**Background**
A mobility service lends, fits and repairs wheelchairs. Some of its riders can rest a hand and press lightly, but cannot swing a joystick. For them it needs a powered wheelchair with a mouse-shaped control under the right hand, which answers to force. The service's own workshop will build and maintain about 10 a year.

**Goals**
- Carry a 100 kg rider at 5 km/h or more on the level.
- Climb 1:12 ramps without a rest and 10 degree ramps for short stretches, hold still there, and never tip over backward.
- Cover 5 km on the level per charge.
- Reach full command at a force set for each rider, from 0.5 to 5 N, forward and sideways. The control may move by 1 mm at most, even when overloaded.
- Slopes must not steer the chair. Lifting the hand stops it.
- Rider and attendant each have a stop. A broken stop wire also stops the chair, and only the rider restarts it.
- An attendant can push it without power. A separate parking lock is set by hand with 50 N at most.
- Cross 15 mm thresholds.

**Constraints**
- Rules for pavement use: 1,200 x 700 x 1,090 mm (length, width, height) and 6 km/h at most.
- Mass up to 50 kg with batteries.
- Strength after ISO 7176-8: 1,000 N on the seat and on each footrest, 760 N on each armrest, 15 degrees outward. Also 500 N rearward at the push handles, and 300 N anywhere on the surface round the hand control.
- Hip room of 350 mm. Riders get in from the front, so the footrests fold up; their height adjusts by 20 mm.
- Rear tyres 37-540 (600 mm across), which the service stocks.
- Used indoors and on pavements, in rain.

# The design

**What rider and ramps ask for**

1. **Drive torque.** I allow 44 kg for the chair, so 144 kg moves. A 1:12 ramp asks 144 x 9.81 / 12 = 118 N, and 2% rolling resistance adds 28 N. On 0.3 m wheels that is 22 N m each, continuously. Ten degrees asks 41 N m.

**Two drives in the width of a seat**

2. **Geared motors inboard.** A gearless hub motor would need the 57 N m peak directly, 43 times the 1.33 N m of a geared motor. Torque follows rotor volume roughly, so a 52 x 67 mm rotor would grow to a drum 300 mm across and 87 mm thick in each wheel. With 20 mm of iron and copper round its rim, each drum weighs about 12 kg, against 4.3 kg for a geared drive, and the chair passes 50 kg.
3. **Motors along the chair.** In line with the axle, a 62 mm gearbox and a 155 mm motor with its brake and encoder take 217 mm. Each side has 164 mm to the middle. A worm stage turns the motor rearward, and a spur stage follows: 19 x 3 = 57:1.
4. **Motor.** 200 W at 3,000 rpm is 0.64 N m. Times 57 and an efficiency of 0.76, that gives 27.5 N m at the wheel, and 57 N m at the driver's current limit. The worm's 9.5 degree lead lets the wheel turn the motor, so an attendant can push with the brakes released.
5. **Axle.** All the weight on two wheels, doubled for shock, is 1.4 kN each. It acts 49 mm outside the outer bearing's middle: 69 N m, or 144 MPa in a 17 mm axle of 42CrMo4. Two keys drive the aluminium hub.

**A control that must not move**

6. **Force, not position.** A sprung mouse that takes 20 N within 1 mm moves only 0.025 mm at 0.5 N, too little for a simple position sensor. Two 20 N bar load cells, stacked at right angles, read forward and sideways force directly.
7. **Overload.** The mouse's stem has an 8 mm tail, and its cross bar carries two 8 mm pins. They run in three 8.6 mm guard holes, which stop push, tilt and twist. A leaning hand sets a collar down on a ball race, which still rolls sideways.
8. **Slopes.** Hand and moving parts of about 0.6 kg pull 1 N on 10 degrees, twice the lightest full command. An accelerometer beside the cells lets the controller subtract this. A capacitive module in the mouse must feel a hand before any command counts.
9. **Its own post.** On the armrest the control would tilt whenever the rider leans: I estimate 6 mm of bending there under 760 N. A 50 x 25 mm tube bolted to rail and top tube carries it instead.

**The crowded front corner**

10. **Casters of 100 mm.** With 35 mm trail they sweep 85 mm round the stem. A 125 mm wheel would sweep 97.5 mm, and the footrest's hinge cap is 100 mm away, which leaves too little for play and bending. For now I keep the small wheel and lose threshold height.
11. **Caster stem.** For a kerb strike I take 1,000 N at the caster's axle, 116.5 mm below the lower bearing's middle. The 15 mm stem sees 352 MPa, so it is 42CrMo4 too. The lower bearing takes 1,000 x 168.5 / 52 = 3.2 kN, against a static rating of 3.75 kN.
12. **Footrests.** Each nylon plate turns on a stainless pin and rests against its stem. Three threads, 12 mm apart, set the height.

**Frame, sides and back**

13. **Frame.** Flat-oval 6061 tube, 50 x 26 x 2 mm, has flat sides for bolted parts and for straight-cut cross tubes. Sleeves welded through it take the bolts' clamping. Welding softens 6061, so the whole frame is heat-treated afterwards. Both 6 mm drive plates are bored in line after that, because heat treatment distorts them.
14. **Sides and back.** A 5 mm 5052 panel each side carries the armrest on a folded flange. It also holds the back post: one pivot bolt, and one clamp bolt in an arc slot 158 mm above. The back goes 6 degrees rearward and 45 forward.

**Standing still**

15. **Stops.** Rider's button, attendant's button and both freewheel levers sit in one normally closed chain. Any break cuts the drives, and the current that holds both spring brakes open, until the rider presses start. Each brake of 1 N m holds 57 N m at the wheel; standing on 10 degrees asks 37.
16. **Parking lock.** A toggle goes over centre and presses a round shoe into the tyre, independent of the drives.
17. **Tipping.** Two rollers stand 42 mm off the floor and catch the chair at 11 degrees. Rollers 5 mm lower would catch at 9.6 degrees and lift the drive wheels at the foot of a 10 degree ramp.

**Supply and cables**

18. Two 12 V, 9 Ah sealed batteries sit under the seat, behind a 30 A breaker. The seven sockets in the box's rear wall differ in size, poles or coding, so no plug fits a wrong one. The attendant's cable is clipped to the back post and crosses to the seat near the pivot, where the back moves it least.

**Making ten a year**

- Frame, post and push bar: sawn or bent tube, welded; no castings.
- Panels, box, seat pan and lock plates: laser-cut, folded where needed.
- Caster housings, forks and sensor blocks: milled, with bearing seats bored in one setting.
- Hubs, axles, spacers and bushes: turned. Wheel discs: spun over a shallow cone.
- Footplates, pod and mouse: sintered nylon, which allows hollow curved shapes without a mould.
- Bend guards: pressed rubber. Armrests: skinned foam over a bent bar.
- Bought: gearmotors, rims, tyres, caster wheels, load cells, bearings, batteries, driver, switches and belt.

**Assembly and service**

1. Weld, heat-treat, bore and coat the frame; add rivet nuts, plugs and rubber.
2. Fit the axle units, gearmotors, anti-tip arms and parking locks.
3. Wire the box on the bench, then set it on its bearers and fix it with four M6 screws.
4. Fit seat, belt, panels, back and armrests.
5. Add casters, footrests and rear wheels.
6. Set the sensor's stops with gauges before the pod closes round them, then bolt on the post.

A rear wheel comes off with one M12 nut under its cap. The box lid needs one screw. The whole box lifts over the front cross tube and comes out forward.

**Check against the brief**

- Speed: met at the rated point; 3,000 / 57 rpm on 600 mm wheels is 5.95 km/h, against 5 asked. The controller must hold the 6 km/h limit unloaded and downhill; to be tested.
- Ramps: met on torque, 22 of 27.5 N m and 41 of 57. At rated torque both motors draw 22 A, which empties 9 Ah in under 25 minutes. Ten degrees takes about 22 x 41 / 27.5 = 33 A, more than the 30 A breaker carries for long, so the length of such a climb must be worked out from the breaker's trip curve and the batteries' discharge curve, then tested.
- Tipping: rollers catch at 11 degrees from the ground, which on a 10 degree ramp is 21 from level; to be tested with a rider's weight.
- Range: to be tested. Rolling at 28 N and 40% drive efficiency takes 20 Wh/km, brakes and boards another 3, so 5 km takes 115 of 216 Wh.
- Command force: 0.5 to 5 N lies within the 20 N cells; resolution to be tested.
- Control movement: to be tested. Play allows about 0.8 mm at the mouse's top, with the guards touching at opposite sides; bending under a heavy hand adds to that.
- Slope correction and hand detection: to be tested.
- Stops and restart: met by the circuit as planned, to be tested. Brakes of 2.2 N m would hold 2.2 x 57 = 125 N m and stop the chair with up to 2 x 125 / 0.3 = 830 N at the tyres. With 1 N m the stop eases to 2 x 57 / 0.3 = 380 N plus gear friction, to be tested forward and backward; the belt still matters. Down 10 degrees only 380 - 245 = 135 N of that slows the chair, which takes about 1.5 m from full speed; to be tested too.
- Pushing unpowered: possible; effort to be tested.
- Parking lock: about 40 N expected, to be tested. The right grip stops 31 mm from the control post, which is tight for fingers: its rod must be 20 mm shorter, which leaves about 45 mm and raises the force to about 47 N of the 50 allowed.
- Thresholds: missed. The casters manage about 10 mm, not 15. Wheels of 100 x 15 / 10 = 150 mm must replace them. These sweep 110 mm, so the stems must move back, and at least 15 mm inward to stay within 700; forward stability has to be worked out again, and the 15 mm tested, as it rests on the estimate of 10.
- Size: met, 960 x 670 x 790 mm of 1,200 x 700 x 1,090. With the left caster turned sideways the width is 690, 10 short of the limit.
- Mass: met; 40 kg was the first estimate, and the pieces add up to about 44, with 50 allowed.
- Seat: met, 70 MPa if one cross tube carries 1,000 N alone, and about 3 x 70 = 210 at the edge of its vent hole; 6061-T6 yields at 240.
- Footrests: to be tested. The pin sees 160 MPa and the plain stem about the same; the stem's hinge hole is the tightest spot, and would pass the 205 MPa of 304 steel unless the welded pin shares the load. Stem and pin are therefore of duplex steel 1.4462, good for 450 MPa.
- Armrests: open. I estimate 155 MPa, and 5052-H32 is sure of only about 160. The panel's section at its slots and bolts must be worked out, and the sheet thickened or ribbed, before the test.
- Back: 500 N rearward at the push handles puts 76 of 240 MPa in the posts. Each clamp must hold about 510 N by friction; about 900 N is expected, to be tested.
- Tray: about 45 MPa in the post with 300 N on the farthest corner, where its welds leave about 115; tray and deck to be tested. The impact and fatigue tests of ISO 7176-8 are still to be run on a whole chair.
- Hip room: met, 400 mm between armrests and about 370 between the belt's end plates, for hips of 350.
- Getting in: missed in part. The footrests fold 90 degrees and adjust by 24 mm, but the fixed tray reaches to 15 mm from the chair's middle, so the rider must come in from the front left. The pod below it is cut flat beside the 146 mm wide sensor bed, which gives the right thigh 228 - 73 - 6 = 149 mm from the middle, to be tried by riders; a flat 120 mm from the pod's middle would leave only 108, while riding too. The post must swing outward with tray and pod, and a switch in the stop chain must keep the chair still meanwhile; the joint's stiffness is to be tested.
- Tyres: met, 37-540. Rain: hooded lid, drains and sealed plugs; the main switch and charger socket in the box's front wall aren't sealed and need covers; to be tested.

The model below still has the small casters and the fixed post. Both hold up its release, because the brief is missed.

design.py (build123d, millimetres) builds the pieces and their assembly, and ends with product, the parts list, where each made piece names the folder of its shop programs. Part 1 of 4:

FILE: design.py
"""Powered wheelchair with a mouse-shaped force input.

X points forward, Y to the rider's left, Z up; the origin is on the floor under the rear axle.
Sizes named _Y are distances from the chair's middle plane and hold for both sides.
"""

import math
from contextlib import contextmanager
from functools import cache

from build123d import *


RIGHT, LEFT = -1, 1
SIDES = {RIGHT: "right", LEFT: "left"}
CLEAR = {3: 3.4, 4: 4.5, 5: 5.5, 6: 6.6, 8: 9}  # clearance holes, ISO 273
PITCH = {3: 0.5, 4: 0.7, 5: 0.8, 6: 1, 8: 1.25, 10: 1.5, 12: 1.75}
LEAD_IN = 0.5
EDGE_BREAK = 0.3  # chamfer on the cut edges of plates and covers that are too large to tumble
RING_D, RING_CORD, RING_GROOVE, RING_BORE = 28, 2, 2.8, 31.5  # O-ring 28 x 2, squeezed by an eighth in its bore
RING_SPIGOT = RING_BORE - 0.2
PRY_W, PRY_DEPTH = 6, 1.5  # a notch for a blade under each cap


def polar(r, angle, about=(0, 0)):
    return about[0] + r * math.cos(math.radians(angle)), about[1] + r * math.sin(math.radians(angle))


def shaft(*steps, c=LEAD_IN):
    """The (r, z) line of steps (d, from, to) along a rising Z, chamfered at both ends."""
    line = [p for d, a, b in steps for p in ((d / 2, a), (d / 2, b))]
    (r0, z0), (r1, z1) = line[0], line[-1]
    return [(r0 - c, z0), (r0, z0 + abs(c)), *line[1:-1], (r1, z1 - abs(c)), (r1 - c, z1)] if c else line


def bore(*steps, c=LEAD_IN):
    return shaft(*steps, c=-c)


# ---- Frame: flat-oval tube, welded, then heat-treated to T6 as one ----
FRAME_Y = 183
OVAL_H, OVAL_W, OVAL_R = 50, 26, 12
WALL = 2  # of all frame tubes
FRAME_IN, FRAME_OUT = FRAME_Y - OVAL_W / 2, FRAME_Y + OVAL_W / 2
KNEE = (547, 484)  # where the seat run and the front run of the top tube would meet
SEAT_SLOPE, RAKE, KNEE_R = 8, 10, 100
KNEE_ANGLE = 90 + SEAT_SLOPE - RAKE
KNEE_TANGENT = KNEE_R * math.tan(math.radians(KNEE_ANGLE / 2))
SEAT_RUN, FRONT_RUN = 628, 338
RAIL_Z, RAIL_REAR = 187, -75


def top_at(back, up=0):
    """(x, z) on the seat run, so far behind the knee and above the tube's middle."""
    return polar(up, 90 + SEAT_SLOPE, polar(-back, SEAT_SLOPE, KNEE))


def front_at(down, ahead=0):
    """(x, z) on the front run, so far below the knee and ahead of the tube's middle."""
    return polar(ahead, RAKE, polar(down, RAKE - 90, KNEE))


RAIL_JOINT_X = KNEE[0] + (KNEE[1] - RAIL_Z) * math.tan(math.radians(RAKE))
COPE_BACK = 16  # the rail's cheeks end so far behind the front run's middle
CROSS, CROSS_R = 25, 3  # square cross tubes
CRUSH_D = {6: 12, 8: 14}  # sleeves welded through the tubes at each bolt
WELD_CHAMFER = 1.5  # filled and dressed flush
VENT_D = 4  # in tubes that welding closes
LOW_CROSS_X = (366, 79)
TOP_CROSS_AT = (200, 332, 465)
SEAT_STRIP = (20, 300, 13)  # rubber between each upper cross tube and the seat pan
BEARER_W, BEARER_T, BEARER_Y, BEARER_X = 30, 5, 110, (67, 372)  # flats that carry the box
BOSS_D, BOSS_L, BOSS_TAP = 20, 12, 22  # between post and frame
SLEEVE_T, SLEEVE_RUN, SLEEVE_GAP = 2.5, 6, 22

# ---- Drive
AXLE_Z = 300
PLATE_T, PLATE_X, PLATE_LEAN = 6, (-46, 50), 12  # welded to the inner side of rail and top tube; its top lies so much further back
PLATE_IN = FRAME_IN - PLATE_T
FLANGE_D, FLANGE_T, FLANGE_PCD, SPIGOT_D = 86, 10, 70, 50
FLANGE_BOLTS = [polar(FLANGE_PCD / 2, 45 + 90 * k) for k in range(4)]
AXLE_D, AXLE_BEARING_D, AXLE_BEARING_W = 17, 40, 12  # 6203-2RS
AXLE_BEARING_Y = (166, 210)
CLIP_Y, CLIP_T, CLIP_GROOVE = AXLE_BEARING_Y[1] + AXLE_BEARING_W, 1.75, 42.5  # circlip DIN 472 40 x 1.75
SUPPORT_Y = (PLATE_IN - 2, 227)
SUPPORT_OUT = shaft((SPIGOT_D - 0.04, SUPPORT_Y[0], FRAME_IN), (FLANGE_D, FRAME_IN, FRAME_IN + FLANGE_T), (52, FRAME_IN + FLANGE_T, SUPPORT_Y[1]))
SUPPORT_IN = bore((35, SUPPORT_Y[0], AXLE_BEARING_Y[0]), (AXLE_BEARING_D - 0.02, AXLE_BEARING_Y[0], SUPPORT_Y[1]))
WHEEL_Y = 265
HUB_Z = (-36, 10, 31)  # inner face, nut seat and nose, from the wheel's middle plane
AXLE_Y = (112, WHEEL_Y + HUB_Z[1] - 2, WHEEL_Y + 29)  # inner end, start of the thread, outer end
AXLE_OUT = shaft((AXLE_D - 0.02, AXLE_Y[0], PLATE_IN - 1), (22, PLATE_IN - 1, AXLE_BEARING_Y[0]), (AXLE_D + 0.01, AXLE_BEARING_Y[0], CLIP_Y),
                 (AXLE_D - 0.02, CLIP_Y, AXLE_Y[1]), (12, AXLE_Y[1], AXLE_Y[2]), c=1)
KEY_W, KEY_L, KEY_SEAT, KEY_TOP = 5, 40, 5.5, 10.8  # DIN 6885 A 5 x 5 x 40
KEYS = [(138, 0), (251, 0), (251, 180)]  # y and angle: one in the steel gear, two in the aluminium hub (64 MPa at 57 N m)
KEYSEAT_W = KEY_W - 0.03  # P9
GEAR_Y = (102, PLATE_IN)  # the gearbox's two faces
WORM_Y, WORM_DROP, IDLER_X = 120, 32, -52
SPUR_RATIO, WORM_RATIO = 3, 19
MOTOR_D, MOTOR_X, BRAKE_X, ENCODER_X, TAIL_X = 80, -100, -205, -237, -255
FREE_LEAN, FREE_SWING = 45, 45  # the freewheel lever on the brake: outward from upright, and on from there

# ---- Rear wheel ----
TYRE_D, TYRE_W, RIM_BED, RIM_W = 600, 36, 252, 22
BEAD_R, RIM_R, RIM_WALL = 270, 275, 2  # ETRTO 37-540: seat and flanges lie under the tyre's shoulders
SPOKES, SPOKE_D, SPOKE_CROSS, SPOKE_PCD, SPOKE_HOLE = 28, 2, 2, 66, 2.8
HUB_D, HUB_FLANGE_D, HUB_FLANGE_Z, HUB_FLANGE_T = 44, 76, 27, 3
HUB_OUT = shaft((HUB_D, HUB_Z[0], -HUB_FLANGE_Z - HUB_FLANGE_T / 2), (HUB_FLANGE_D, -HUB_FLANGE_Z - HUB_FLANGE_T / 2, HUB_FLANGE_Z + HUB_FLANGE_T / 2),
                (HUB_D, HUB_FLANGE_Z + HUB_FLANGE_T / 2, HUB_Z[2]))
HUB_IN = bore((AXLE_D, HUB_Z[0], HUB_Z[1]), (RING_BORE, HUB_Z[1], HUB_Z[2]))
HUB_CAP_OUT, HUB_CAP_IN, HUB_CAP_RING = shaft((RING_SPIGOT, -8, 0), (35, 0, 2), c=0.8), bore((24, -8, -0.5), c=0), -4
SPOKE_STAND, SPOKE_DISH = 3.6, 26  # elbow from the flange's middle; lean from hub to rim
DISC_R, DISC_HOLE, DISC_CONE, DISC_EDGE = 249, 60, 7, 11
DISC_T, DISC_FLAT_R = 1, 40  # the sheet, and the flat by which it is held for spinning
DISC_SCREWS, DISC_SCREW_R, DISC_SCREW_HOLE, DISC_PHASE = 7, 220, 4, 92.5

# ---- Casters ----
CASTER_X, CASTER_Y, TRAIL = 434, 237, 35
CASTER_SWIVEL = {RIGHT: -3, LEFT: -30}
CASTER_D, CASTER_W = 100, 24
FORK_TOP, FORK_CROWN, FORK_W, FORK_LEG, FORK_HALF, FORK_EYE, FORK_HOLE, FORK_BLEND = 120, 13, 38, 5, 19, 13, 8.2, 3
HOUSING_D, HOUSING_Z, LUG_W, LUG_TOP, LUG_BLEND = 42, (160, 238), 38, 222, 11
LUG_L, LUG_BOLTS, LUG_TAP = CASTER_Y - FRAME_OUT, (-11, 11), 17  # two M8
LUG_WRAP = 9  # the lug reaches so far round the rail, which keeps the stem upright
STEM_D, STEM_BEARING_D, STEM_BEARING_W, STEM_BEARING_Z = 15, 35, 11, (161, 213)  # 6202-2RS
STEM_SEAT_D, RACE_D = STEM_BEARING_D - 0.02, 21  # N7, and what bears on an inner ring
STEM_GAP = (STEM_BEARING_Z[0] + STEM_BEARING_W, STEM_BEARING_Z[1])
LEDGE_Z, LEDGE_D = (224, 226), 27
DAMPER_Z, FRICTION_T, WAVE_GAP = 188, 5.5, 0.7  # flutter damper between the bearings
WAVE_FREE = 1.2  # the damper spring's free height, with travel for the stack's scatter and for wear
DAMPER_TOP = DAMPER_Z + FRICTION_T + WAVE_GAP
STEM_INNER_OUT = shaft((RACE_D, STEM_GAP[0], DAMPER_TOP), (30, DAMPER_TOP, DAMPER_TOP + 3), (RACE_D, DAMPER_TOP + 3, STEM_GAP[1]), c=0.3)
STEM_OUTER_IN = bore((27, STEM_GAP[0], DAMPER_Z), (RING_BORE, DAMPER_Z, STEM_GAP[1]), c=0.3)
STEM_TOP, STEM_THREAD, COLLAR_T = 241, 18, 4  # M10
COLLAR_D, COLLAR_PLAY = 30, 0.5  # the collar's flange stands over the ledge and keeps a lifted caster in its housing
COLLAR_NECK = LEDGE_Z[1] - LEDGE_Z[0] + COLLAR_PLAY
COLLAR_OUT, COLLAR_IN = shaft((RACE_D, 0, COLLAR_NECK), (COLLAR_D, COLLAR_NECK, COLLAR_T), c=0.3), bore((10.2, 0, COLLAR_T), c=0.3)
STEM_OUT = shaft((22, FORK_TOP - FORK_CROWN - 4, FORK_TOP - FORK_CROWN), (STEM_D + 0.05, FORK_TOP - FORK_CROWN, FORK_TOP),
                 (STEM_D - 0.01, FORK_TOP, STEM_TOP - STEM_THREAD), (10, STEM_TOP - STEM_THREAD, STEM_TOP), c=0.8)
RISER_OUT = shaft((32, FORK_TOP, HOUSING_Z[0] - 1), (RACE_D, HOUSING_Z[0] - 1, STEM_BEARING_Z[0]), c=0.3)
CASTER_CAP_OUT = [(RING_SPIGOT / 2 - 0.3, -5.5), (RING_SPIGOT / 2, -5.2), (RING_SPIGOT / 2, 0), (HOUSING_D / 2, 0), (HOUSING_D / 2, 2), (17, 5), (9, 7)]
CASTER_CAP_IN, CASTER_CAP_RING = bore((21, -5.5, 4.5), c=0), -2.9

# ---- Footrests, square to the front run ----
FOOT_DOWN, FOOT_AHEAD = 401, 12  # where the hinge pin meets the stem
FOOT_STEM_D, FOOT_STEM = 18, (-35, 150)
FOOT_STEM_OUT = shaft((FOOT_STEM_D - 0.1, *FOOT_STEM), c=1.5)
FOOT_PLUG_L, FOOT_SCREW_UP = 50, 8
FOOT_SETTINGS, FOOT_TAP, FOOT_HOLE = (0, 12, 24), 9, 6.2  # three heights, each a thread for the M6 screw that passes tube and plug
PIN_D, PIN_COLLAR_D, PIN_COLLAR_L, PIN_ROOT, BARREL_D, BARREL_L = 12, 20, 10, 12, 34, 68
JOURNAL_D = 16
FOOT_SPRING, FOOT_SPRING_FREE, FOOT_GAP = (JOURNAL_D + 0.5, 28, 0.25), 1.8, 1  # keeps the raised plate up, with travel for the printed barrel's scatter
BARREL_AT = FOOT_STEM_D / 2 + PIN_COLLAR_L
PIN_END = BARREL_AT + BARREL_L + FOOT_GAP
PIN_OUT = shaft((PIN_D + 0.03, FOOT_STEM_D / 2 - PIN_ROOT, FOOT_STEM_D / 2), (PIN_COLLAR_D, FOOT_STEM_D / 2, BARREL_AT), (JOURNAL_D - 0.05, BARREL_AT, PIN_END))
PIN_CAP_OUT, PIN_CAP_IN = shaft((28, 0, 17), c=1.5), bore((CLEAR[6], 0, 8), (11, 8, 17), c=0)
TREAD_X, TREAD_Y, TREAD_Z = (-96, 26), 160, (-23, -14)
BELLY_Z, BELLY_Y = -32, 60  # under the tread, and where it begins to taper

# ---- Parking locks: a toggle that goes 7 degrees over centre; 40 N on the grip press the shoe 5 into the tyre ----
LOCK_T, LOCK_ARM_T, LOCK_LEVER_T, LOCK_UPRIGHT_T, LOCK_GAP = 4, 8, 6, 6, 1
ARM_PLAY = 0.6  # along its bush: the plate's thickness scatters by 0.35 either way, and it is painted
LINK_PLAY = 0.5  # along its bush: the sheet's thickness scatters by 0.22 either way, and it is painted
LOCK_UPRIGHT, LOCK_SETTING = (262, 338, 326), 3  # rear edge, front edge, top; slots set the shoe so far either way
LOCK_Y = FRAME_Y + LOCK_UPRIGHT_T / 2  # the inner faces of plate, arm, link and lever
LOCK_FACE = LOCK_Y + LOCK_T
LOCK_ARM_Y = LOCK_FACE + LOCK_GAP
LOCK_LINK_Y = LOCK_ARM_Y + LOCK_ARM_T + LOCK_GAP
LOCK_LEVER_Y = LOCK_LINK_Y + LOCK_T + LOCK_GAP
ARM_PIVOT, LEVER_PIVOT, ARM_PIN, ARM_KNEE, SHOE_AT = (296, 309), (313, 284), (270, 288), (290, 262), (307, 252)
CRANK_PIN, LOCK_SWING = polar(26, 195, LEVER_PIVOT), 32  # the right grip stops 31 short of the post
LEVER_SPRING, LEVER_SPRING_FREE, LEVER_GAP = (10.5, 18, 0.8), 1.6, 1.3  # DIN 137 A 10, and the room that the bush leaves it
STOP_R, STOP_ANGLE = math.dist(ARM_PIVOT, LEVER_PIVOT), math.degrees(math.atan2(ARM_PIVOT[1] - LEVER_PIVOT[1], ARM_PIVOT[0] - LEVER_PIVOT[0]))
ARM_PIVOT_D, LEVER_PIVOT_D, LINK_PIN_D, DOWEL_D, SHOE_ROOT_D, STOP_D = 14, 10, 8, 6, 12, 18
ROD_D, ROD_L, ROD_FOOT, ROD_LEAN, GRIP_L = 10, 100, (332, 281), 4, 56
SHOE_OUT = shaft((SHOE_ROOT_D - 0.05, 0, LOCK_ARM_T), (14, LOCK_ARM_T, 84))


def bush(flange, d, start, length):
    return shaft((flange, 0, start), (d - 0.05, start, start + length), c=0.3)


LOCK_BUSHES = {  # outside and bore
    "Arm bush": (bush(20, ARM_PIVOT_D, LOCK_GAP, LOCK_ARM_T + ARM_PLAY), 6.2),
    "Link bush": (bush(12, LINK_PIN_D, LOCK_GAP, LOCK_T + LINK_PLAY), 5.2),
    "Lever bush": (bush(16, LEVER_PIVOT_D, LOCK_LEVER_Y - LOCK_FACE, LOCK_LEVER_T + LEVER_GAP), 6.2),
}
STOP_SLEEVE_Y = (LOCK_ARM_Y + LOCK_ARM_T + ARM_PLAY, LOCK_LEVER_Y + LOCK_LEVER_T - 1)  # keeps the arm on, and stops the lever at both ends
GRIP_OUT = [(6, 0), (6.8, 1), (9, 18), (10, 36), (10, GRIP_L - 2), (8.5, GRIP_L)]
ROD_THREAD, THREAD_RUN_OUT, RUN_OUT_D = 20, 3, 8.7  # M8
ROD_OUT = shaft((ROD_D, 0, ROD_L), (8, ROD_L, ROD_L + ROD_THREAD))

# ---- Side panels, armrests, back and seat ----
# 760 N on an armrest, 15 degrees outward, bend its panel 6 mm at 155 MPa.
PANEL_T, PANEL_BEND_R, PANEL_GAP, PANEL_SEAT_D = 5, 6.5, 8, 24
PANEL_Y = FRAME_OUT + PANEL_GAP
PANEL_SCREW = top_at(247, -6)
BELT_AT, PANEL_BOLT_UP = 500, -5  # the lap belt is anchored behind and below the hip, on the middle bolt
PANEL_BOLTS = [top_at(back, PANEL_BOLT_UP) for back in (385, BELT_AT, 582)]
BELT_T, BELT_W, BELT_PLATE_T = 1.5, 38, 2
ARM_START, ARM_SLOPE, ARM_RUN, ARM_BEND_R, ARM_DROOP, ARM_TIP = (-68, 673), 2, 260, 60, 52, 20
ARM_Y, ARM_W, ARM_H = 221, 42, 30
ARM_CORE, ARM_CORE_SHORT = (8, 20), 10  # the bar in the pad's underside, and how far short of each end it stops
ARM_SCREWS, ARM_FLANGE = (30, 135, 240), (8, 262, 15)  # along the armrest; the panel's flange: from, to, leg
BELT_SLOT = ((206, 465), (243, 488))
BACK_PIVOT, BACK_Y, BACK_D = (-27, 448), 181, 22
BACK_LEAN, BACK_KINK, BACK_BEND_R, BACK_RUNS, BACK_TAIL = 6, 23, 90, (200, 148), 13
BACK_TANGENT = BACK_BEND_R * math.tan(math.radians(BACK_KINK / 2))
QUADRANT_R, RECLINE = 158, (-6, 45)
HEAD, HEAD_SOCKET, HEAD_BOLT = (28, 28, 34), 26, 13  # deep, wide, high; socket and bolt from its underside
HEAD_BORE, HEAD_EDGE, BAR_D, BACK_HOLE = BACK_D + 0.2, 2, 19, 6.2
HANDLE_OUT = [(11.5, 0), (12, 0.5), (13, 8), (13, 36), (11.5, 41), (8, 44)]
BACK_BOSS_D, BACK_BOSS_SEAT = 10, 18  # pressed through the post at each bolt, its head against the panel
CLOTH_T, CLOTH_SLEEVE = 3, (24, 140)
CLOTH_RETURN, CLOTH_LAP = 45, 20  # each sleeve comes back to the cloth at this angle, and is sewn down over this width
PAN_T, PAN_AT, PAN_LIP_Y, PAN_LIPS = 2, (136, 545), 160, (20, 44, 4)  # lips at the front, the rear and the sides
PAN_Y = FRAME_OUT + 0.4 - OVAL_R  # where its sides begin to roll over the tubes
SEAT_SCREWS, RIVNUT_D = (165, 330, 495), 7
CUSHION, CUSHION_AT, CUSHION_R, CUSHION_EDGE, COVER_T = (370, 316, 30), 345, 40, 10, 1
STOP_HOLE = 22.5  # IEC 60947-5-1 panel hole
BRACKET_T, BRACKET_R, BRACKET_W, BRACKET_DROP, BRACKET_Y, STOP_BEHIND = 3, 4, 44, 38, 125, 40  # the attendant's stop, behind the bar at the left handle

# ---- Anti-tip arms
# The rollers stand 42 clear of the floor: they catch the chair at 11 degrees, and leave the drive wheels on the floor at the foot of a 10 degree ramp.
TIP_T, TIP_H, TIP_KNEE_X, TIP_DROP, TIP_BEND_R, TIP_LEG = 10, 32, -120, 45, 100, 170
TIP_BOLTS = [(-30, RAIL_Z), (30, RAIL_Z)]
ROLLER_AT = polar(TIP_LEG, 180 + TIP_DROP, (TIP_KNEE_X, RAIL_Z))
ROLLER_OUT, ROLLER_IN = shaft((50, 0, 20), c=3), bore((12, 0, 20))
ROLLER_BUSH_OUT = shaft((18, 0, 3), (11.85, 3, 23.4), c=0.3)

# ---- Equipment box ----
BOX_T, BOX_X, BOX_Y, BOX_H = 1.5, (92, 350), 164, 127
BOX_Z = RAIL_Z - CROSS / 2
BOX_FLOOR = BOX_Z + BOX_T
LID_PLAY, LID_SKIRT_Z, LID_FRONT_Z = 0.3, 220, 202
WINDOW_AT, WINDOW = (-106, 232), (66, 38)
SWITCH_Y, CHARGER_Y, CHARGER_D, CHARGER_SCREWS = -124, -91, 24, [(-9.5, 12), (9.5, -12)]  # XLR, D-size cut-out
# Its fixings and what it holds
BOX_BOLTS = [(x, s * BEARER_Y) for x in (190, 320) for s in SIDES]
# With the box in place and one screw out, the lid slides forward off its pegs and lifts. Its rear skirt hoods the slit that airs the cells.
LID_PEGS, PEG_D, PEG_L, LID_SCREW = [(125, 232), (235, 232)], 4, 6, (105, 275)
LID_HOOD, LID_REAR_Z = 7, 277
DRAIN_D, BOX_DRAINS = 4, [(x, s * 150) for x in (106, 336) for s in SIDES]
BATTERY, BATTERY_ROOM, BATTERY_PAD = (151, 65, 94), 3, (50, 16, 4)  # 12 V 9 Ah, case size 151 x 65 x 94; foam pads take up its tolerance all round
BATTERY_X = BOX_X[1] - BOX_T - BATTERY_ROOM - BATTERY[0] / 2
STRAP_W, STRAP_FOOT, STRAP_SCREW_Y = 30, 18, 81
FENCE, FENCE_L, FENCE_SCREW_Y = 20, 120, 45
DRIVER, DRIVER_AT, DRIVER_HOLES = (65, 80, 21), (136, 46), (55, 70)
BOARD_T, STANDOFF = 1.6, 10
CONTROLLER, CONTROLLER_AT, CONTROLLER_HOLES = (72, 130), (136, -73), (62, 120)
RELAY_AT, BLADE_FUSE_AT, BREAKER_AT, BREAKER_SLOT = (225, 143), (220, 82), (105, 222), 24  # the breaker is in the front wall
SOCKETS = {  # y, z, thread, poles, coding, angle of the key: no plug fits another's socket
    "right motor": (-67, 262, 16, 4, "coding 1", 45), "left motor": (67, 262, 16, 4, "coding 2", 20),
    "right tail": (-40, 262, 12, 8, "A-coded", 22.5), "left tail": (40, 262, 12, 12, "A-coded", 15), "sensor": (-14, 262, 12, 8, "X-coded", 0),
    "rider stop": (14, 262, 12, 5, "B-coded", 36), "attendant stop": (0, 234, 12, 4, "D-coded", 45)}

# ---- Post, pod and tray ----
POST_W, POST_T, POST_R, POST_FOOT, POST_TOP = 50, 25, 3, (528, 134), 570
POST_Y = FRAME_OUT + BOSS_L + POST_T / 2
POST_L = (POST_TOP - POST_FOOT[1]) / math.cos(math.radians(RAKE))
POST_BOLTS, POST_BOLT_X = (55, 345), -8  # up from its foot and behind its middle, each into a boss welded through it


def post_at(up, ahead=0):
    return polar(ahead, RAKE, polar(up, 90 + RAKE, POST_FOOT))


POD_AT, POD_R, POD_WALL, POD_FLAT, POD_SIDE = (400, -228), (124, 128), 3, 120, 79  # flats at the rear and beside the thigh, the latter 6 off the sensor bed
POST_HEAD, POST_HEAD_T, POST_HEAD_PITCH = 70, 6, 50
POST_HEAD_AT = (post_at(POST_L)[0] - POD_AT[0], -POST_Y - POD_AT[1])
POD_Z, DECK_Z, DECK_T, TRAY_TOP = POST_TOP + POST_HEAD_T, 678, 4, 700
TRAY_R, TRAY_CORNER, TRAY_CORNERS, TRAY_EDGE = 140, 30, [(-60, 183), (92, 183)], 6
TRAY_POCKETS, TRAY_POCKET_R, TRAY_SKIN = [((0, 0), (170, 150)), ((12, 146), (160, 96))], 12, 6  # centre and size
TRAY_SCREWS = [(-103, 0), (103, 0), (0, -100), (0, 87), (-60, 204), (92, 204)]
POD_SOCKETS, POD_SOCKET_Y = {"sensor": 660, "rider stop": 632}, -24
POD_DRAINS = [(-105, 0), (105, 0), (0, -100)]
BUTTONS, BUTTON_HOLE = {"Rider switch": (2, 52), "Start switch": (-30, 52)}, 16.2  # in the tray, under the rider's thumb beside the mouse

# ---- Force sensor
# Full command is 0.5 to 5 N, set once for the rider, and there is none unless the module in the mouse feels a hand.
# An accelerometer beside the cells feels slope and acceleration as they do; the controller takes off what these pull on the sensor's parts and the hand.
# Beyond 20 N the stem's tail and two pins on its stop bar meet three guards, against push, tilt and twist; each guard is centred with a gauge sleeve.
# A pull lifts the bar against the upper guards; a leaning hand sets the collar down on a ball race, which still rolls sideways.
MOUSE_AT = (-5, -18)  # the stem, from the pod's middle
BED, BED_T, BED_R, BED_SINK = (176, 146), 8, 30, (10, 3.5)
BED_Z = POD_Z + POD_WALL
PILLARS, PILLAR_D = [(sx * 70, sy * 60) for sx in (-1, 1) for sy in (-1, 1)], 12
PILLAR_L = DECK_Z - BED_Z - BED_T
PILLAR_OUT = shaft((PILLAR_D, 0, PILLAR_L))
CELL, CELL_L, CELL_HOLES, CELL_PAD = 12.7, 80, (5, 20), 25  # bar load cell: M5 at its fixed end, M4 at its live end
CELL_Z = (612, 628)  # the cells for X and for Y
BLOCK_T, LINK, CELL_EDGE = 16, (28, 25, 30), 7
SENSOR_STEM_D, SENSOR_TAIL_D, SENSOR_STEM_Z, SENSOR_FLAT = 10, 8, (589, 636, 730), 4
STEM_PLAY, CROSS_PIN_D, CROSS_PIN_Z = 0.04, 3, 643
STOP_COLLAR, THRUST_RACE = (16, 8), (9, 17, 5)  # DIN 705 A 8
TRAVEL, STOP_PIN_L, STOP_PINS, STOP_BAR_T = 0.3, 20, [(-45, 0), (45, 0)], 10
GUARD, GUARD_T, GUARD_HOLE, GUARD_SCREWS = (20, 36), 10, SENSOR_TAIL_D + 2 * TRAVEL, [(0, -12), (0, 12)]
GUARD_CLEAR, GAUGE_HOLE = 6, 12  # in deck and bed: room to shift a guard on its M5 screws, and for the sleeve
STEM_HOLE, STANDPIPE_SEAT, STANDPIPE_D, STANDPIPE_H = 16, 20, 22, 6  # keeps water on the tray from running down the stem
AMPLIFIER, AMPLIFIER_AT, AMPLIFIER_HOLES = (46, 74), (-56, 0), (38, 66)

# ---- Mouse: x, half width and height of its sections ----
MOUSE_Z, MOUSE_WALL, MOUSE_FLOOR = TRAY_TOP + 2, 2.5, 5
MOUSE_ROWS = [(-62, 7, 7), (-59, 15, 13), (-53, 23, 19), (-44, 30, 26), (-30, 35, 34), (-14, 37, 39), (3, 38, 41), (20, 38, 39),
              (36, 37, 35), (48, 35, 31), (56, 31, 27), (61, 24, 23), (63, 16, 19)]
MOUSE_BAND = [(8, 41), (24, 41), (40, 39), (53, 35), (62, 26), (65, 12), (66, 0)]
MOUSE_BAND_H, MOUSE_SEAM_X, MOUSE_SEAM = 15, 14, 0.6
MOUSE_SCREWS = {"palm": [(-27, -16), (-27, 16)], "key": [(34, -18), (34, 18)]}
MOUSE_HUB_D, MOUSE_SET_Z, MOUSE_RECESS = 32, 17, (26, 7)  # the recess hoods the standpipe
HAND_MODULE, HAND_LEAD_X = (20, 14, 3), -6.3  # on the hub; its lead runs down behind the stem


# ======== Shapes that several pieces share ========

BASE = (Align.CENTER, Align.CENTER, Align.MIN)


def turned(outside, inside=()):
    """A piece of revolution about Z, between two (r, z) lines; a blind hole's line stops short of one end."""
    with BuildPart() as part:
        with BuildSketch(Plane.XZ):
            Polygon((0, outside[0][1]), *outside, (0, outside[-1][1]), align=None)
            if inside:
                Polygon((0, inside[0][1]), *inside, (0, inside[-1][1]), align=None, mode=Mode.SUBTRACT)
        revolve(axis=Axis.Z)
    return part.part


def spacer_lines(outer, inner, length, c=0.3):
    return shaft((outer, 0, length), c=c), bore((inner, 0, length), c=0.3)


def spacer(*sizes):
    return turned(*spacer_lines(*sizes))


def rod(at, way, d, length):
    return Solid.make_cylinder(d / 2, length, Plane(at, z_dir=way))


def drill(at, way, d, depth):
    """Takes a hole out of the piece that is being built."""
    add(rod(at, way, d, depth), mode=Mode.SUBTRACT)


def tap(at, way, d, depth):
    """A blind tapped hole: the thread, and the core hole three pitches deeper."""
    drill(at, way, d, depth)
    drill(at, way, d - PITCH[d], depth + 3 * PITCH[d])


def ringed(outside, inside, z):
    """A turned piece with the groove for an O-ring at the height z."""
    with BuildPart() as part:
        add(turned(outside, inside))
        add(Pos(0, 0, z - RING_GROOVE / 2) * turned(shaft((RING_BORE, 0, RING_GROOVE), c=0), bore((RING_D, 0, RING_GROOVE), c=0)), mode=Mode.SUBTRACT)
    return part.part


def pry_notch(top):
    """Cuts the rim of the piece that is being built, toward +Y."""
    with Locations((0, 0, top)):
        Box(PRY_W, RING_BORE, PRY_DEPTH, align=(Align.CENTER, Align.MIN, Align.MAX), mode=Mode.SUBTRACT)


def round_about(*circles):
    """The outline of a belt round circles ((x, y), r), given counterclockwise."""
    ways = []
    for (p, r), (q, s) in zip(circles, circles[1:] + circles[:1]):
        ways.append(math.degrees(math.atan2(q[1] - p[1], q[0] - p[0]) - math.acos((r - s) / math.dist(p, q))))
    with BuildSketch() as sketch:
        with BuildLine():
            for k, (p, r) in enumerate(circles):
                q, s = circles[(k + 1) % len(circles)]
                CenterArc(p, r, ways[k - 1], (ways[k] - ways[k - 1]) % 360)
                Line(polar(r, ways[k], p), polar(s, ways[k], q))
        make_face()
    return sketch.sketch


def corners(size, about=(0, 0)):
    return [(about[0] + sx * size[0] / 2, about[1] + sy * size[1] / 2) for sx in (-1, 1) for sy in (-1, 1)]


def hollow(w, h, r, wall):
    """A tube's section."""
    with BuildSketch() as sketch:
        RectangleRounded(w, h, r)
        RectangleRounded(w - 2 * wall, h - 2 * wall, r - wall, mode=Mode.SUBTRACT)
    return sketch.sketch


def flat(outline, t, holes=()):
    """A plate on z = 0 with holes ((x, y), d)."""
    with BuildPart() as part:
        extrude(outline, t, dir=(0, 0, 1))
        for (x, y), d in holes:
            drill((x, y, 0), (0, 0, 1), d, t)
    return part.part


def fold_frames(frame, fold, t):
    """A fold is (a, b, angle, radius, leg, further folds): the sheet lies left of the edge a to b, and a positive angle folds up.
    Gives the edge's frame, the height of the bend's axis in it, and the frame of the leg, which runs along -Y."""
    a, b, angle, r = fold[:4]
    edge = frame * Location((*a, 0), (0, 0, math.degrees(math.atan2(b[1] - a[1], b[0] - a[0]))))
    axis = t + r if angle > 0 else -r
    return edge, axis, edge * Pos(0, 0, axis) * Rot(-angle, 0, 0) * Pos(0, 0, -axis)


def fold_up(folds, t, frame=Location()):
    """Adds bends and their legs to the sheet that is being built."""
    for fold in folds:
        a, b, angle, _, leg, further = fold
        edge, axis, beyond = fold_frames(frame, fold, t)
        width = math.dist(a, b)
        section = Face(Wire.make_polygon([(0, 0, 0), (width, 0, 0), (width, 0, t), (0, 0, t)]))
        add(edge * Solid.revolve(section, abs(angle), Axis((0, 0, axis), (-angle, 0, 0))))
        if leg:
            add(beyond * Solid.make_box(width, leg, t, Plane((0, -leg, 0))))
        fold_up(further, t, beyond)


def bent_path(start, corner, end, radius):
    with BuildLine(Plane.XZ) as path:
        FilletPolyline(start, corner, end, radius=radius)
    return path.wire()


def swept(section, path):
    """The section's X lies in the plane of the path."""
    with BuildPart() as part:
        heading = path % 0
        sweep(Plane(path @ 0, x_dir=Vector(0, 1, 0).cross(heading), z_dir=heading) * section, path)
    return part.part


def pipe(d, wall):
    with BuildSketch() as sketch:
        Circle(d / 2)
        Circle(d / 2 - wall, mode=Mode.SUBTRACT)
    return sketch.sketch


def across(points, d, width):
    """Cross holes along Y through a tube that lies in the XZ plane."""
    for x, z in points:
        drill((x, -width / 2, z), (0, 1, 0), d, width)


# ======== Frame ========

FOOT_SCREW_AT = front_at(FRONT_RUN - FOOT_SCREW_UP, -OVAL_H / 2)
CASTER_BOLTS = [(CASTER_X + x, RAIL_Z) for x in LUG_BOLTS]
POST_BOSSES = [post_at(up, POST_BOLT_X) for up in POST_BOLTS]


def xz(point, y=0):
    return point[0], y, point[1]


def top_bolts(s):
    return {6: [PANEL_SCREW], 8: PANEL_BOLTS + POST_BOSSES[1:] * (s == RIGHT)}


def rail_bolts(s):
    return {8: CASTER_BOLTS + TIP_BOLTS + POST_BOSSES[:1] * (s == RIGHT)}


def top_tube(s):
    with BuildPart() as part:
        add(swept(hollow(OVAL_H, OVAL_W, OVAL_R, WALL), bent_path(top_at(SEAT_RUN), KNEE, front_at(FRONT_RUN), KNEE_R)))
        for d, points in top_bolts(s).items():
            across(points, CRUSH_D[d], OVAL_W)
        for back in SEAT_SCREWS:
            drill(xz(top_at(back, OVAL_H / 2)), xz(polar(1, SEAT_SLOPE - 90)), RIVNUT_D, 2 * WALL)
        drill(xz(FOOT_SCREW_AT), xz(polar(1, RAKE)), CLEAR[6], 2 * WALL)
    return part.part


def make_right_top_tube():
    return top_tube(RIGHT)


def make_left_top_tube():
    return top_tube(LEFT)


RAIL_JOINT = Plane((RAIL_JOINT_X, 0, RAIL_Z), x_dir=xz(polar(1, RAKE)), z_dir=xz(polar(1, 90 + RAKE)))


def lower_rail(s):
    with BuildPart() as part:
        extrude(Plane.YZ.offset(RAIL_REAR) * Pos(0, RAIL_Z) * hollow(OVAL_W, OVAL_H, OVAL_R, WALL), RAIL_JOINT_X - RAIL_REAR)
        with BuildSketch(RAIL_JOINT):  # the fishmouth for the front run
            RectangleRounded(OVAL_H, OVAL_W, OVAL_R)
            Rectangle(2 * COPE_BACK, 2 * OVAL_W)
        extrude(amount=OVAL_H, both=True, mode=Mode.SUBTRACT)
        for d, points in rail_bolts(s).items():
            across(points, CRUSH_D[d], OVAL_W)
    return part.part


def make_right_rail():
    return lower_rail(RIGHT)


def make_left_rail():
    return lower_rail(LEFT)


def make_cross_tube():
    with BuildPart() as part:
        extrude(hollow(CROSS, CROSS, CROSS_R, WALL), FRAME_IN, both=True)
        drill((0, -CROSS / 2, 0), (0, 1, 0), VENT_D, WALL)
    return part.part


def make_lock_upright():
    rear, front, top = LOCK_UPRIGHT
    with BuildSketch() as outline:
        Polygon((rear, RAIL_Z + OVAL_H / 2), (front, RAIL_Z + OVAL_H / 2), (front, top), (rear + 22, top), (rear, top - 22), align=None)
        fillet(outline.vertices().sort_by(Axis.Y)[2:], 5)
        with Locations(ARM_PIVOT, LEVER_PIVOT):
            SlotCenterToCenter(2 * LOCK_SETTING, CLEAR[6], mode=Mode.SUBTRACT)
    return flat(outline.sketch, LOCK_UPRIGHT_T)


def make_box_bearer():
    with BuildPart() as part:
        with Locations((sum(BEARER_X) / 2, 0)):
            Box(BEARER_X[1] - BEARER_X[0], BEARER_W, BEARER_T, align=BASE)
        for x, _ in BOX_BOLTS[::2]:
            drill((x, 0, 0), (0, 0, 1), CLEAR[6], BEARER_T)
    return part.part


def make_seat_strip():
    with BuildPart() as part:
        Box(*SEAT_STRIP, align=BASE)
    return part.part


def sleeve_path():
    return bent_path(top_at(KNEE_TANGENT + SLEEVE_RUN), KNEE, front_at(KNEE_TANGENT + SLEEVE_RUN), KNEE_R)


def bend_sleeve(s):
    """A rubber guard round the knee, open on the inner side."""
    with BuildPart() as part:
        with BuildSketch(mode=Mode.PRIVATE) as section:
            add(hollow(OVAL_H + 2 * SLEEVE_T, OVAL_W + 2 * SLEEVE_T, OVAL_R + SLEEVE_T, SLEEVE_T))
            with Locations((0, -s * OVAL_W / 2)):
                Rectangle(SLEEVE_GAP, OVAL_W, mode=Mode.SUBTRACT)
        add(swept(section.sketch, sleeve_path()))
        if s == RIGHT:
            drill(xz(POST_BOSSES[1]), (0, s, 0), BOSS_D + 4, OVAL_W)
    return part.part


def make_right_sleeve():
    return bend_sleeve(RIGHT)


def make_left_sleeve():
    return bend_sleeve(LEFT)


# ======== Drive ========

def make_drive_plate():
    rear, front = PLATE_X
    rise = math.tan(math.radians(SEAT_SLOPE))
    x, z = top_at(552, 8)
    with BuildSketch() as outline:
        Polygon((rear, RAIL_Z - 12), (front, RAIL_Z - 12), *[(top, z + (top - x) * rise) for top in (front - PLATE_LEAN, rear - PLATE_LEAN)], align=None)
        fillet(outline.vertices(), 10)
    holes = [(p, CLEAR[8]) for p in TIP_BOLTS + PANEL_BOLTS[-1:]] + [((x, AXLE_Z + z), CLEAR[6]) for x, z in FLANGE_BOLTS]
    return flat(outline.sketch, PLATE_T, holes + [((0, AXLE_Z), SPIGOT_D)])


def make_bearing_support():
    with BuildPart() as part:
        add(turned(SUPPORT_OUT, SUPPORT_IN))
        drill((0, 0, CLIP_Y), (0, 0, 1), CLIP_GROOVE, CLIP_T + 0.1)
        for x, y in FLANGE_BOLTS:
            drill((x, y, FRAME_IN), (0, 0, 1), CLEAR[6], FLANGE_T)
    return part.part


def key_place(y, angle):
    """On the floor of a keyseat, X pointing out of it."""
    return Rot(0, 0, angle) * Pos(KEY_SEAT, 0, y)


def make_axle():
    with BuildPart() as part:
        add(turned(AXLE_OUT))
        with BuildSketch(*[Plane(key_place(*key) * Plane.YZ.location) for key in KEYS]):
            SlotOverall(KEY_L, KEYSEAT_W, rotation=90)
        extrude(amount=KEY_W, mode=Mode.SUBTRACT)
    return part.part


BEARING_GAP = AXLE_BEARING_Y[1] - AXLE_BEARING_Y[0] - AXLE_BEARING_W
SPACERS = {  # outside, bore, length
    "Axle inner spacer": (22, AXLE_D + 0.2, BEARING_GAP),
    "Axle outer spacer": (AXLE_BEARING_D - 0.1, 35, BEARING_GAP),
    "Hub spacer": (22, AXLE_D + 0.2, WHEEL_Y + HUB_Z[0] - CLIP_Y),
    "Stop sleeve": (STOP_D, 6.2, STOP_SLEEVE_Y[1] - STOP_SLEEVE_Y[0]),
    "Caster sleeve": (12, 8.2, CASTER_W - 14),
    "Caster side ring": (12, 8.2, FORK_W / 2 - FORK_LEG - CASTER_W / 2),
    "Large crush sleeve": (CRUSH_D[8] - 0.1, CLEAR[8], OVAL_W, WELD_CHAMFER),
}


BOSSES = {  # shank, its length and chamfer; head and its length; bore
    "Panel spacer": (CRUSH_D[8] - 0.1, OVAL_W, WELD_CHAMFER, PANEL_SEAT_D, PANEL_GAP, CLEAR[8]),
    "Front panel spacer": (CRUSH_D[6] - 0.1, OVAL_W, WELD_CHAMFER, PANEL_SEAT_D, PANEL_GAP, CLEAR[6]),
    "Belt spacer": (CRUSH_D[8] - 0.1, OVAL_W, WELD_CHAMFER, PANEL_SEAT_D, PANEL_GAP - BELT_PLATE_T, CLEAR[8]),
    "Back boss": (BACK_BOSS_D + 0.04, BACK_D, 0.3, BACK_BOSS_SEAT, PANEL_Y - BACK_Y - BACK_D / 2, BACK_HOLE),
    "Post boss": (CRUSH_D[8] - 0.1, POST_T, 0.3, BOSS_D, BOSS_L, 0),
}


def boss_lines(name):
    """A shank that passes both walls of a tube, and a head that stands on it."""
    d, length, c, head, high, hole = BOSSES[name]
    outside = shaft((d, 0, length), c=c)[:2] + shaft((d, 0, length), (head, length, length + high), c=0.3)[2:]
    return outside, bore((hole, 0, length + high), c=0.3) if hole else ()


def make_large_crush_sleeve():
    return spacer(*SPACERS["Large crush sleeve"])


def make_axle_inner_spacer():
    return spacer(*SPACERS["Axle inner spacer"])


def make_axle_outer_spacer():
    return spacer(*SPACERS["Axle outer spacer"])


def make_hub_spacer():
    return spacer(*SPACERS["Hub spacer"])


# ======== Rear wheel: Z points outward from its middle plane ========

def spoke_ends(k):
    """Elbow and nipple seat of spoke k. Flanges take turns; on each, leading spokes lie outside and trailing ones inside."""
    flange, lead = (1 if k % 2 == 0 else -1), (1 if k // 2 % 2 == 0 else -1)
    angle, z = k * 360 / SPOKES, flange * (HUB_FLANGE_Z + lead * SPOKE_STAND)
    elbow = Vector(*polar(SPOKE_PCD / 2, angle + lead * SPOKE_CROSS * 720 / SPOKES), z)
    return elbow, Vector(*polar(RIM_BED + 3, angle), z - flange * SPOKE_DISH), -flange * lead


def spoke_place(k):
    elbow, seat, hook = spoke_ends(k)
    along = (seat - elbow).normalized()
    return Plane(elbow, x_dir=along, z_dir=(Vector(0, 0, 1) - along * along.Z) * hook).location


def spoke_holes(flange):
    """Where the hooks cross the middle of that flange."""
    return [tuple((spoke_place(k) * Pos(0, 0, SPOKE_STAND)).position)[:2] for k in range(flange < 0, SPOKES, 2)]


def make_hub():
    with BuildPart() as part:
        add(turned(HUB_OUT, HUB_IN))
        with BuildSketch(Plane.XY):
            add(pipe(HUB_FLANGE_D + 2, (HUB_FLANGE_D + 2 - HUB_D) / 2))
        extrude(amount=HUB_FLANGE_Z - HUB_FLANGE_T / 2, both=True, mode=Mode.SUBTRACT)
        with Locations((0, 0, HUB_Z[0])):
            Box(2 * KEY_TOP, KEY_W, HUB_Z[1] - HUB_Z[0], align=BASE, mode=Mode.SUBTRACT)
        pry_notch(HUB_Z[2])
        for flange in (1, -1):
            for x, y in spoke_holes(flange):
                drill((x, y, flange * HUB_FLANGE_Z - HUB_FLANGE_T / 2), (0, 0, 1), SPOKE_HOLE, HUB_FLANGE_T)
    return part.part


def make_hub_cap():
    return ringed(HUB_CAP_OUT, HUB_CAP_IN, HUB_CAP_RING)


def disc_z(r):
    return DISC_EDGE + (DISC_R - r) * math.tan(math.radians(DISC_CONE))


DISC_DROP = DISC_T / math.cos(math.radians(DISC_CONE))
CLIP_OFFSET = 5  # from a disc screw to its spoke
_elbow, _seat, _ = spoke_ends(0)
CLIP_SPOT = _elbow + (_seat - _elbow) * ((DISC_SCREW_R - _elbow.X) / (_seat.X - _elbow.X))
DISC_SCREW_ANGLE = math.degrees(math.atan2(CLIP_SPOT.Y + CLIP_OFFSET, DISC_SCREW_R))


def disc_screw_place(k):
    """On the disc's face, Z square to it."""
    return Rot(0, 0, DISC_SCREW_ANGLE + k * 360 / DISC_SCREWS) * Pos(DISC_SCREW_R, 0, disc_z(DISC_SCREW_R)) * Rot(0, DISC_CONE, 0)


def make_wheel_disc():
    with BuildPart() as part:
        with BuildSketch(Plane.XZ):
            face = [(r, disc_z(max(r, DISC_FLAT_R))) for r in (DISC_HOLE / 2, DISC_FLAT_R, DISC_R)]
            Polygon(*face, *[(r, z - DISC_DROP) for r, z in face[::-1]], align=None)
        revolve(axis=Axis.Z)
        for k in range(DISC_SCREWS):
            add(disc_screw_place(k) * rod((0, 0, 1), (0, 0, -1), DISC_SCREW_HOLE, DISC_T + 2), mode=Mode.SUBTRACT)
    return part.part


# ======== Casters: Z is the stem, z = 0 the floor, the wheel trails along +X ========

def housing_outline():
    """The lug points along +Y, to the rail."""
    with BuildSketch() as outline:
        Circle(HOUSING_D / 2)
        Rectangle(LUG_W, LUG_L + LUG_WRAP, align=(Align.CENTER, Align.MIN))
        fillet(outline.vertices().filter_by(lambda v: 1 < v.Y < LUG_L - 1), LUG_BLEND)
    return outline.sketch


def rail_seat():
    with BuildSketch(Plane.YZ) as seat:
        with Locations((LUG_L + OVAL_W / 2, RAIL_Z)):
            RectangleRounded(OVAL_W, OVAL_H, OVAL_R)
    return seat.sketch


def make_caster_housing():
    bottom, top = HOUSING_Z
    with BuildPart() as part:
        extrude(Pos(0, 0, bottom) * housing_outline(), LUG_TOP - bottom)
        add(rod((0, 0, LUG_TOP), (0, 0, 1), HOUSING_D, top - LUG_TOP))
        add(turned(bore((STEM_SEAT_D, bottom, LEDGE_Z[0]), (LEDGE_D, *LEDGE_Z), (RING_BORE, LEDGE_Z[1], top))), mode=Mode.SUBTRACT)
        extrude(rail_seat(), LUG_W, both=True, mode=Mode.SUBTRACT)
        pry_notch(top)
        for x in LUG_BOLTS:
            tap((x, LUG_L, RAIL_Z), (0, -1, 0), 8, LUG_TAP)
    return part.part


def fork_outline():
    return round_about(((TRAIL, CASTER_D / 2), FORK_EYE), ((FORK_HALF - 3, FORK_TOP - 3), 3), ((3 - FORK_HALF, FORK_TOP - 3), 3), ((3 - FORK_HALF, FORK_TOP - 8), 3))


def make_caster_fork():
    with BuildPart() as part:
        extrude(Plane.XZ * fork_outline(), FORK_W / 2, both=True)
        with BuildSketch(Plane.YZ):  # the arch between the legs
            RectangleRounded(FORK_W - 2 * FORK_LEG, FORK_TOP - FORK_CROWN, FORK_BLEND, align=(Align.CENTER, Align.MIN))
        extrude(amount=2 * TRAIL, both=True, mode=Mode.SUBTRACT)
        drill((0, 0, FORK_TOP), (0, 0, -1), STEM_D, FORK_CROWN)
        across([(TRAIL, CASTER_D / 2)], FORK_HOLE, FORK_W)
    return part.part


def make_caster_stem():
    return turned(STEM_OUT)


RISER_IN = bore((STEM_D + 0.2, FORK_TOP, STEM_BEARING_Z[0]), c=0.3)
STEM_INNER_IN, STEM_OUTER_OUT = bore((STEM_D + 0.2, *STEM_GAP), c=0.3), shaft((STEM_BEARING_D - 0.1, *STEM_GAP), c=0.3)


def make_caster_riser():
    return turned(RISER_OUT, RISER_IN)


def make_stem_collar():
    return turned(COLLAR_OUT, COLLAR_IN)


def make_caster_cap():
    return ringed(CASTER_CAP_OUT, CASTER_CAP_IN, CASTER_CAP_RING)


def make_stem_inner_spacer():
    return turned(STEM_INNER_OUT, STEM_INNER_IN)


def make_stem_outer_spacer():
    return turned(STEM_OUTER_OUT, STEM_OUTER_IN)


FRICTION_LINES = spacer_lines(RING_SPIGOT, RACE_D + 1, FRICTION_T)


def make_friction_ring():
    return ringed(*FRICTION_LINES, FRICTION_T / 2)


def make_caster_sleeve():
    return spacer(*SPACERS["Caster sleeve"])


def make_caster_side_ring():
    return spacer(*SPACERS["Caster side ring"])


# ======== Footrests: Z runs up the stem, the pin points along -X ========

FOOT_PLUG_Z = FOOT_DOWN - FRONT_RUN
FOOT_STEM_R = FOOT_STEM_OUT[1][0]
FOOT_THREADS = [(-FOOT_STEM_R, 0, FOOT_PLUG_Z + FOOT_SCREW_UP - up) for up in FOOT_SETTINGS]

def foot_plug_outline():
    with BuildSketch() as outline:
        with Locations((-FOOT_AHEAD, 0)):
            RectangleRounded(OVAL_H - 2 * WALL - 0.2, OVAL_W - 2 * WALL - 0.2, OVAL_R - WALL - 0.1)
    return outline.sketch


def make_foot_plug():
    with BuildPart() as part:
        extrude(foot_plug_outline(), FOOT_PLUG_L)
        drill((0, 0, 0), (0, 0, 1), FOOT_STEM_D, FOOT_PLUG_L)
        drill((0, 0, FOOT_SCREW_UP), (-1, 0, 0), FOOT_HOLE, OVAL_H)
    return part.part


def make_foot_stem():
    with BuildPart() as part:
        add(turned(FOOT_STEM_OUT))
        drill((-FOOT_STEM_D / 2, 0, 0), (1, 0, 0), PIN_D, PIN_ROOT + 1)
        for point in FOOT_THREADS:
            tap(point, (1, 0, 0), 6, FOOT_TAP)
    return part.part


PIN_TAP = 14


def make_foot_pin():
    with BuildPart() as part:
        add(turned(PIN_OUT))
        tap((0, 0, PIN_END), (0, 0, -1), 6, PIN_TAP)
    return part.part


def make_pin_cap():
    return turned(PIN_CAP_OUT, PIN_CAP_IN)


@cache
def make_right_footplate():
    (rear, front), (low, high), edge = TREAD_X, TREAD_Z, FOOT_STEM_R
    with BuildPart() as part:
        with BuildSketch(Plane.XY.offset(low)) as tread:
            Polygon((rear, BARREL_D / 2), (rear + 12, edge + 0.5), (front - 8, edge + 0.5), (front, 40), (front - 4, TREAD_Y), (rear + 6, TREAD_Y), align=None)
            fillet(tread.vertices().group_by(Axis.Y)[-1], 16)
        extrude(amount=high - low)
        chamfer(part.faces().sort_by(Axis.Z)[-1].edges(), 1.5)
        with BuildSketch(Plane.YZ.offset(-BARREL_AT)):  # the barrel and its root
            add(round_about(((0, 0), BARREL_D / 2), ((-19, low + 4), 4), ((34, low + 4), 4)))
            Circle(JOURNAL_D / 2 + 0.15, mode=Mode.SUBTRACT)
        extrude(amount=-BARREL_L)
        with BuildSketch(Plane.YZ.offset(front - 10)):  # the belly
            Polygon((edge + 2, low), (edge + 2, BELLY_Z), (BELLY_Y, BELLY_Z), (TREAD_Y - 8, low), align=None)
        extrude(amount=rear - front + 22, dir=(1, 0, 0))
        with BuildSketch(Plane.YZ):  # the heel, hollowed to rest against the stem
            Polygon((edge - 3, low + 3), (edge - 3, BELLY_Z), (edge + 10, BELLY_Z), (edge + 10, low + 3), align=None)
        extrude(amount=12, both=True)
        drill((0, 0, BELLY_Z), (0, 0, 1), 2 * edge, low + 3 - BELLY_Z)
        split(bisect_by=Plane((rear, 0, low - 0.5), z_dir=xz(polar(1, 90 - RAKE))), keep=Keep.TOP)  # level, 50 over the floor
    return part.part


def make_left_footplate():
    with BuildPart() as part:
        add(mirror(make_right_footplate(), Plane.XZ, mode=Mode.PRIVATE))
    return part.part


# ======== Parking locks: flat pieces, drawn in the side view ========

def make_lock_plate():
    with BuildSketch() as outline:
        Polygon((272, 262), (310, 254), (328, 266), (326, 322), (290, 322), (272, 302), align=None)
        fillet(outline.vertices(), 6)
    return flat(outline.sketch, LOCK_T, [(ARM_PIVOT, CLEAR[6]), (LEVER_PIVOT, CLEAR[6])])


def make_lock_arm():
    with BuildSketch() as outline:
        add(round_about((ARM_PIVOT, 12), (ARM_PIN, 9), ((272, 258), 8), (ARM_KNEE, 8)))
        add(round_about((SHOE_AT, 11), ((282, 259), 10), ((272, 258), 8)))
        fillet(outline.vertices().sort_by_distance((*polar(9, 20, ARM_KNEE), 0))[0], 5)
    return flat(outline.sketch, LOCK_ARM_T, [(ARM_PIVOT, ARM_PIVOT_D), (ARM_PIN, 5), (SHOE_AT, SHOE_ROOT_D)])


def make_lock_link():
    return flat(round_about((CRANK_PIN, 7), (ARM_PIN, 8)), LOCK_T, [(CRANK_PIN, DOWEL_D + 0.1), (ARM_PIN, LINK_PIN_D)])


CRANK_HOLE = DOWEL_D - 0.03


def make_lock_lever():
    """Two horns, with a notch between them, reach round the stop sleeve."""
    horns = [(polar(STOP_R - 1, angle, LEVER_PIVOT), 8) for angle in (STOP_ANGLE - 22, STOP_ANGLE + LOCK_SWING + 22)]
    with BuildSketch() as outline:
        add(round_about((LEVER_PIVOT, 23), (polar(36, 90 - ROD_LEAN, ROD_FOOT), 7), *horns, (CRANK_PIN, 7)))
        with BuildLine(mode=Mode.PRIVATE):
            travel = CenterArc(LEVER_PIVOT, STOP_R, STOP_ANGLE, LOCK_SWING)
        SlotArc(travel, STOP_D + 0.1, mode=Mode.SUBTRACT)
    return flat(outline.sketch, LOCK_LEVER_T, [(LEVER_PIVOT, LEVER_PIVOT_D), (CRANK_PIN, CRANK_HOLE)])


def make_lever_rod():
    return turned(ROD_OUT)


def make_lever_grip():
    with BuildPart() as part:
        add(turned(GRIP_OUT))
        tap((0, 0, 0), (0, 0, 1), 8, ROD_THREAD + 2)
        drill((0, 0, 0), (0, 0, 1), RUN_OUT_D, THREAD_RUN_OUT)
    return part.part


def make_lock_shoe():
    return turned(SHOE_OUT)


def bush_lines(name):
    outside, hole = LOCK_BUSHES[name]
    return outside, bore((hole, 0, outside[-1][1]), c=0)


def make_arm_bush():
    return turned(*bush_lines("Arm bush"))


def make_link_bush():
    return turned(*bush_lines("Link bush"))


def make_lever_bush():
    return turned(*bush_lines("Lever bush"))


def make_stop_sleeve():
    return spacer(*SPACERS["Stop sleeve"])


# ======== Side panels and armrests ========

def arm_at(along, up=0):
    return polar(up, 90 + ARM_SLOPE, polar(along, ARM_SLOPE, ARM_START))


ARM_SEAT = -ARM_H / 2  # the top of the panel's flange, from the armrest's middle
PANEL_EDGE = [arm_at(along, ARM_SEAT - PANEL_T - PANEL_BEND_R) for along in ARM_FLANGE[1::-1]]


def panel_folds(s):
    return [(*PANEL_EDGE, -90 * s, PANEL_BEND_R, ARM_FLANGE[2], [])]


def flange_holes(s):
    """Where the armrest's screws leave the flange, and the way down through it."""
    out = ARM_Y - PANEL_Y
    return [((*arm_at(along, ARM_SEAT), out if s == RIGHT else PANEL_T - out), (*polar(1, ARM_SLOPE - 90), 0)) for along in ARM_SCREWS]


def side_panel(s):
    """Drawn in the side view from the right; the flange for the armrest is folded outward."""
    with BuildPart() as part:
        with BuildSketch() as outline:
            with BuildLine():
                front, rear = PANEL_EDGE
                foot = top_at(SEAT_RUN - 4, -OVAL_H / 2 - 4), top_at(227, -OVAL_H / 2 - 4)
                Polyline(front, rear, (-68, 643))
                ThreePointArc((-68, 643), (-80, 600), (-83, 545))
                Polyline((-83, 545), *foot, (324, 466), (296, 515))
                ThreePointArc((296, 515), (250, 570), (192, 614))
                ThreePointArc((192, 614), (183, 636), front)
            make_face()
            fillet([outline.vertices().sort_by_distance((*p, 0))[0] for p in foot], 8)
            with BuildLine(mode=Mode.PRIVATE):
                quadrant = CenterArc(BACK_PIVOT, QUADRANT_R, 90 + BACK_LEAN - RECLINE[0], RECLINE[0] - RECLINE[1])
                belt = Line(*BELT_SLOT)
            SlotArc(quadrant, CLEAR[6], mode=Mode.SUBTRACT)
            SlotArc(belt, 7, mode=Mode.SUBTRACT)
            with Locations(quadrant @ 1):  # the quadrant's round end
                Circle(5.5, mode=Mode.SUBTRACT)
        holes = [(PANEL_SCREW, CLEAR[6]), (BACK_PIVOT, BACK_HOLE)] + [(p, CLEAR[8]) for p in PANEL_BOLTS]
        add(flat(outline.sketch, PANEL_T, holes))
        fold_up(panel_folds(s), PANEL_T)
        for point, way in flange_holes(s):
            drill(point, way, CLEAR[5], PANEL_T)
    return part.part


def make_right_panel():
    return side_panel(RIGHT)


def make_left_panel():
    return side_panel(LEFT)


def arm_line(up=0, short=0):
    """Start, corner, end and radius of a line along the pad; X runs from its rear end."""
    radius = ARM_BEND_R + up
    tangent = radius * math.tan(math.radians(ARM_DROOP / 2))
    corner = (ARM_RUN + tangent, up)
    return (short, up), corner, polar(tangent + ARM_TIP - short, -ARM_DROOP, corner), radius


ARM_CORE_LINE = arm_line(ARM_SEAT + ARM_CORE[0] / 2, ARM_CORE_SHORT)


def arm_bar():
    with BuildSketch() as section:
        Rectangle(*ARM_CORE)
    return swept(section.sketch, bent_path(*ARM_CORE_LINE))


def make_arm_core():
    with BuildPart() as part:
        add(arm_bar())
        for along in ARM_SCREWS:
            drill((along, 0, ARM_SEAT), (0, 0, 1), 5, ARM_CORE[0])
    return part.part


def make_armrest():
    """Skinned foam, 22 deep over its core."""
    path = bent_path(*arm_line())
    with BuildPart() as part:
        with BuildSketch(Plane.YZ) as section:
            Rectangle(ARM_W, ARM_H)
            fillet(section.vertices().group_by(Axis.Y)[1], 14)
            fillet(section.vertices().group_by(Axis.Y)[0], 10)
        sweep(path=path)
        fillet(part.faces().sort_by_distance(path @ 1)[0].edges(), 9)
        fillet(part.faces().sort_by(Axis.X)[0].edges(), 5)
        add(arm_bar(), mode=Mode.SUBTRACT)
    return part.part


def make_panel_spacer():
    return turned(*boss_lines("Panel spacer"))


def make_front_panel_spacer():
    return turned(*boss_lines("Front panel spacer"))
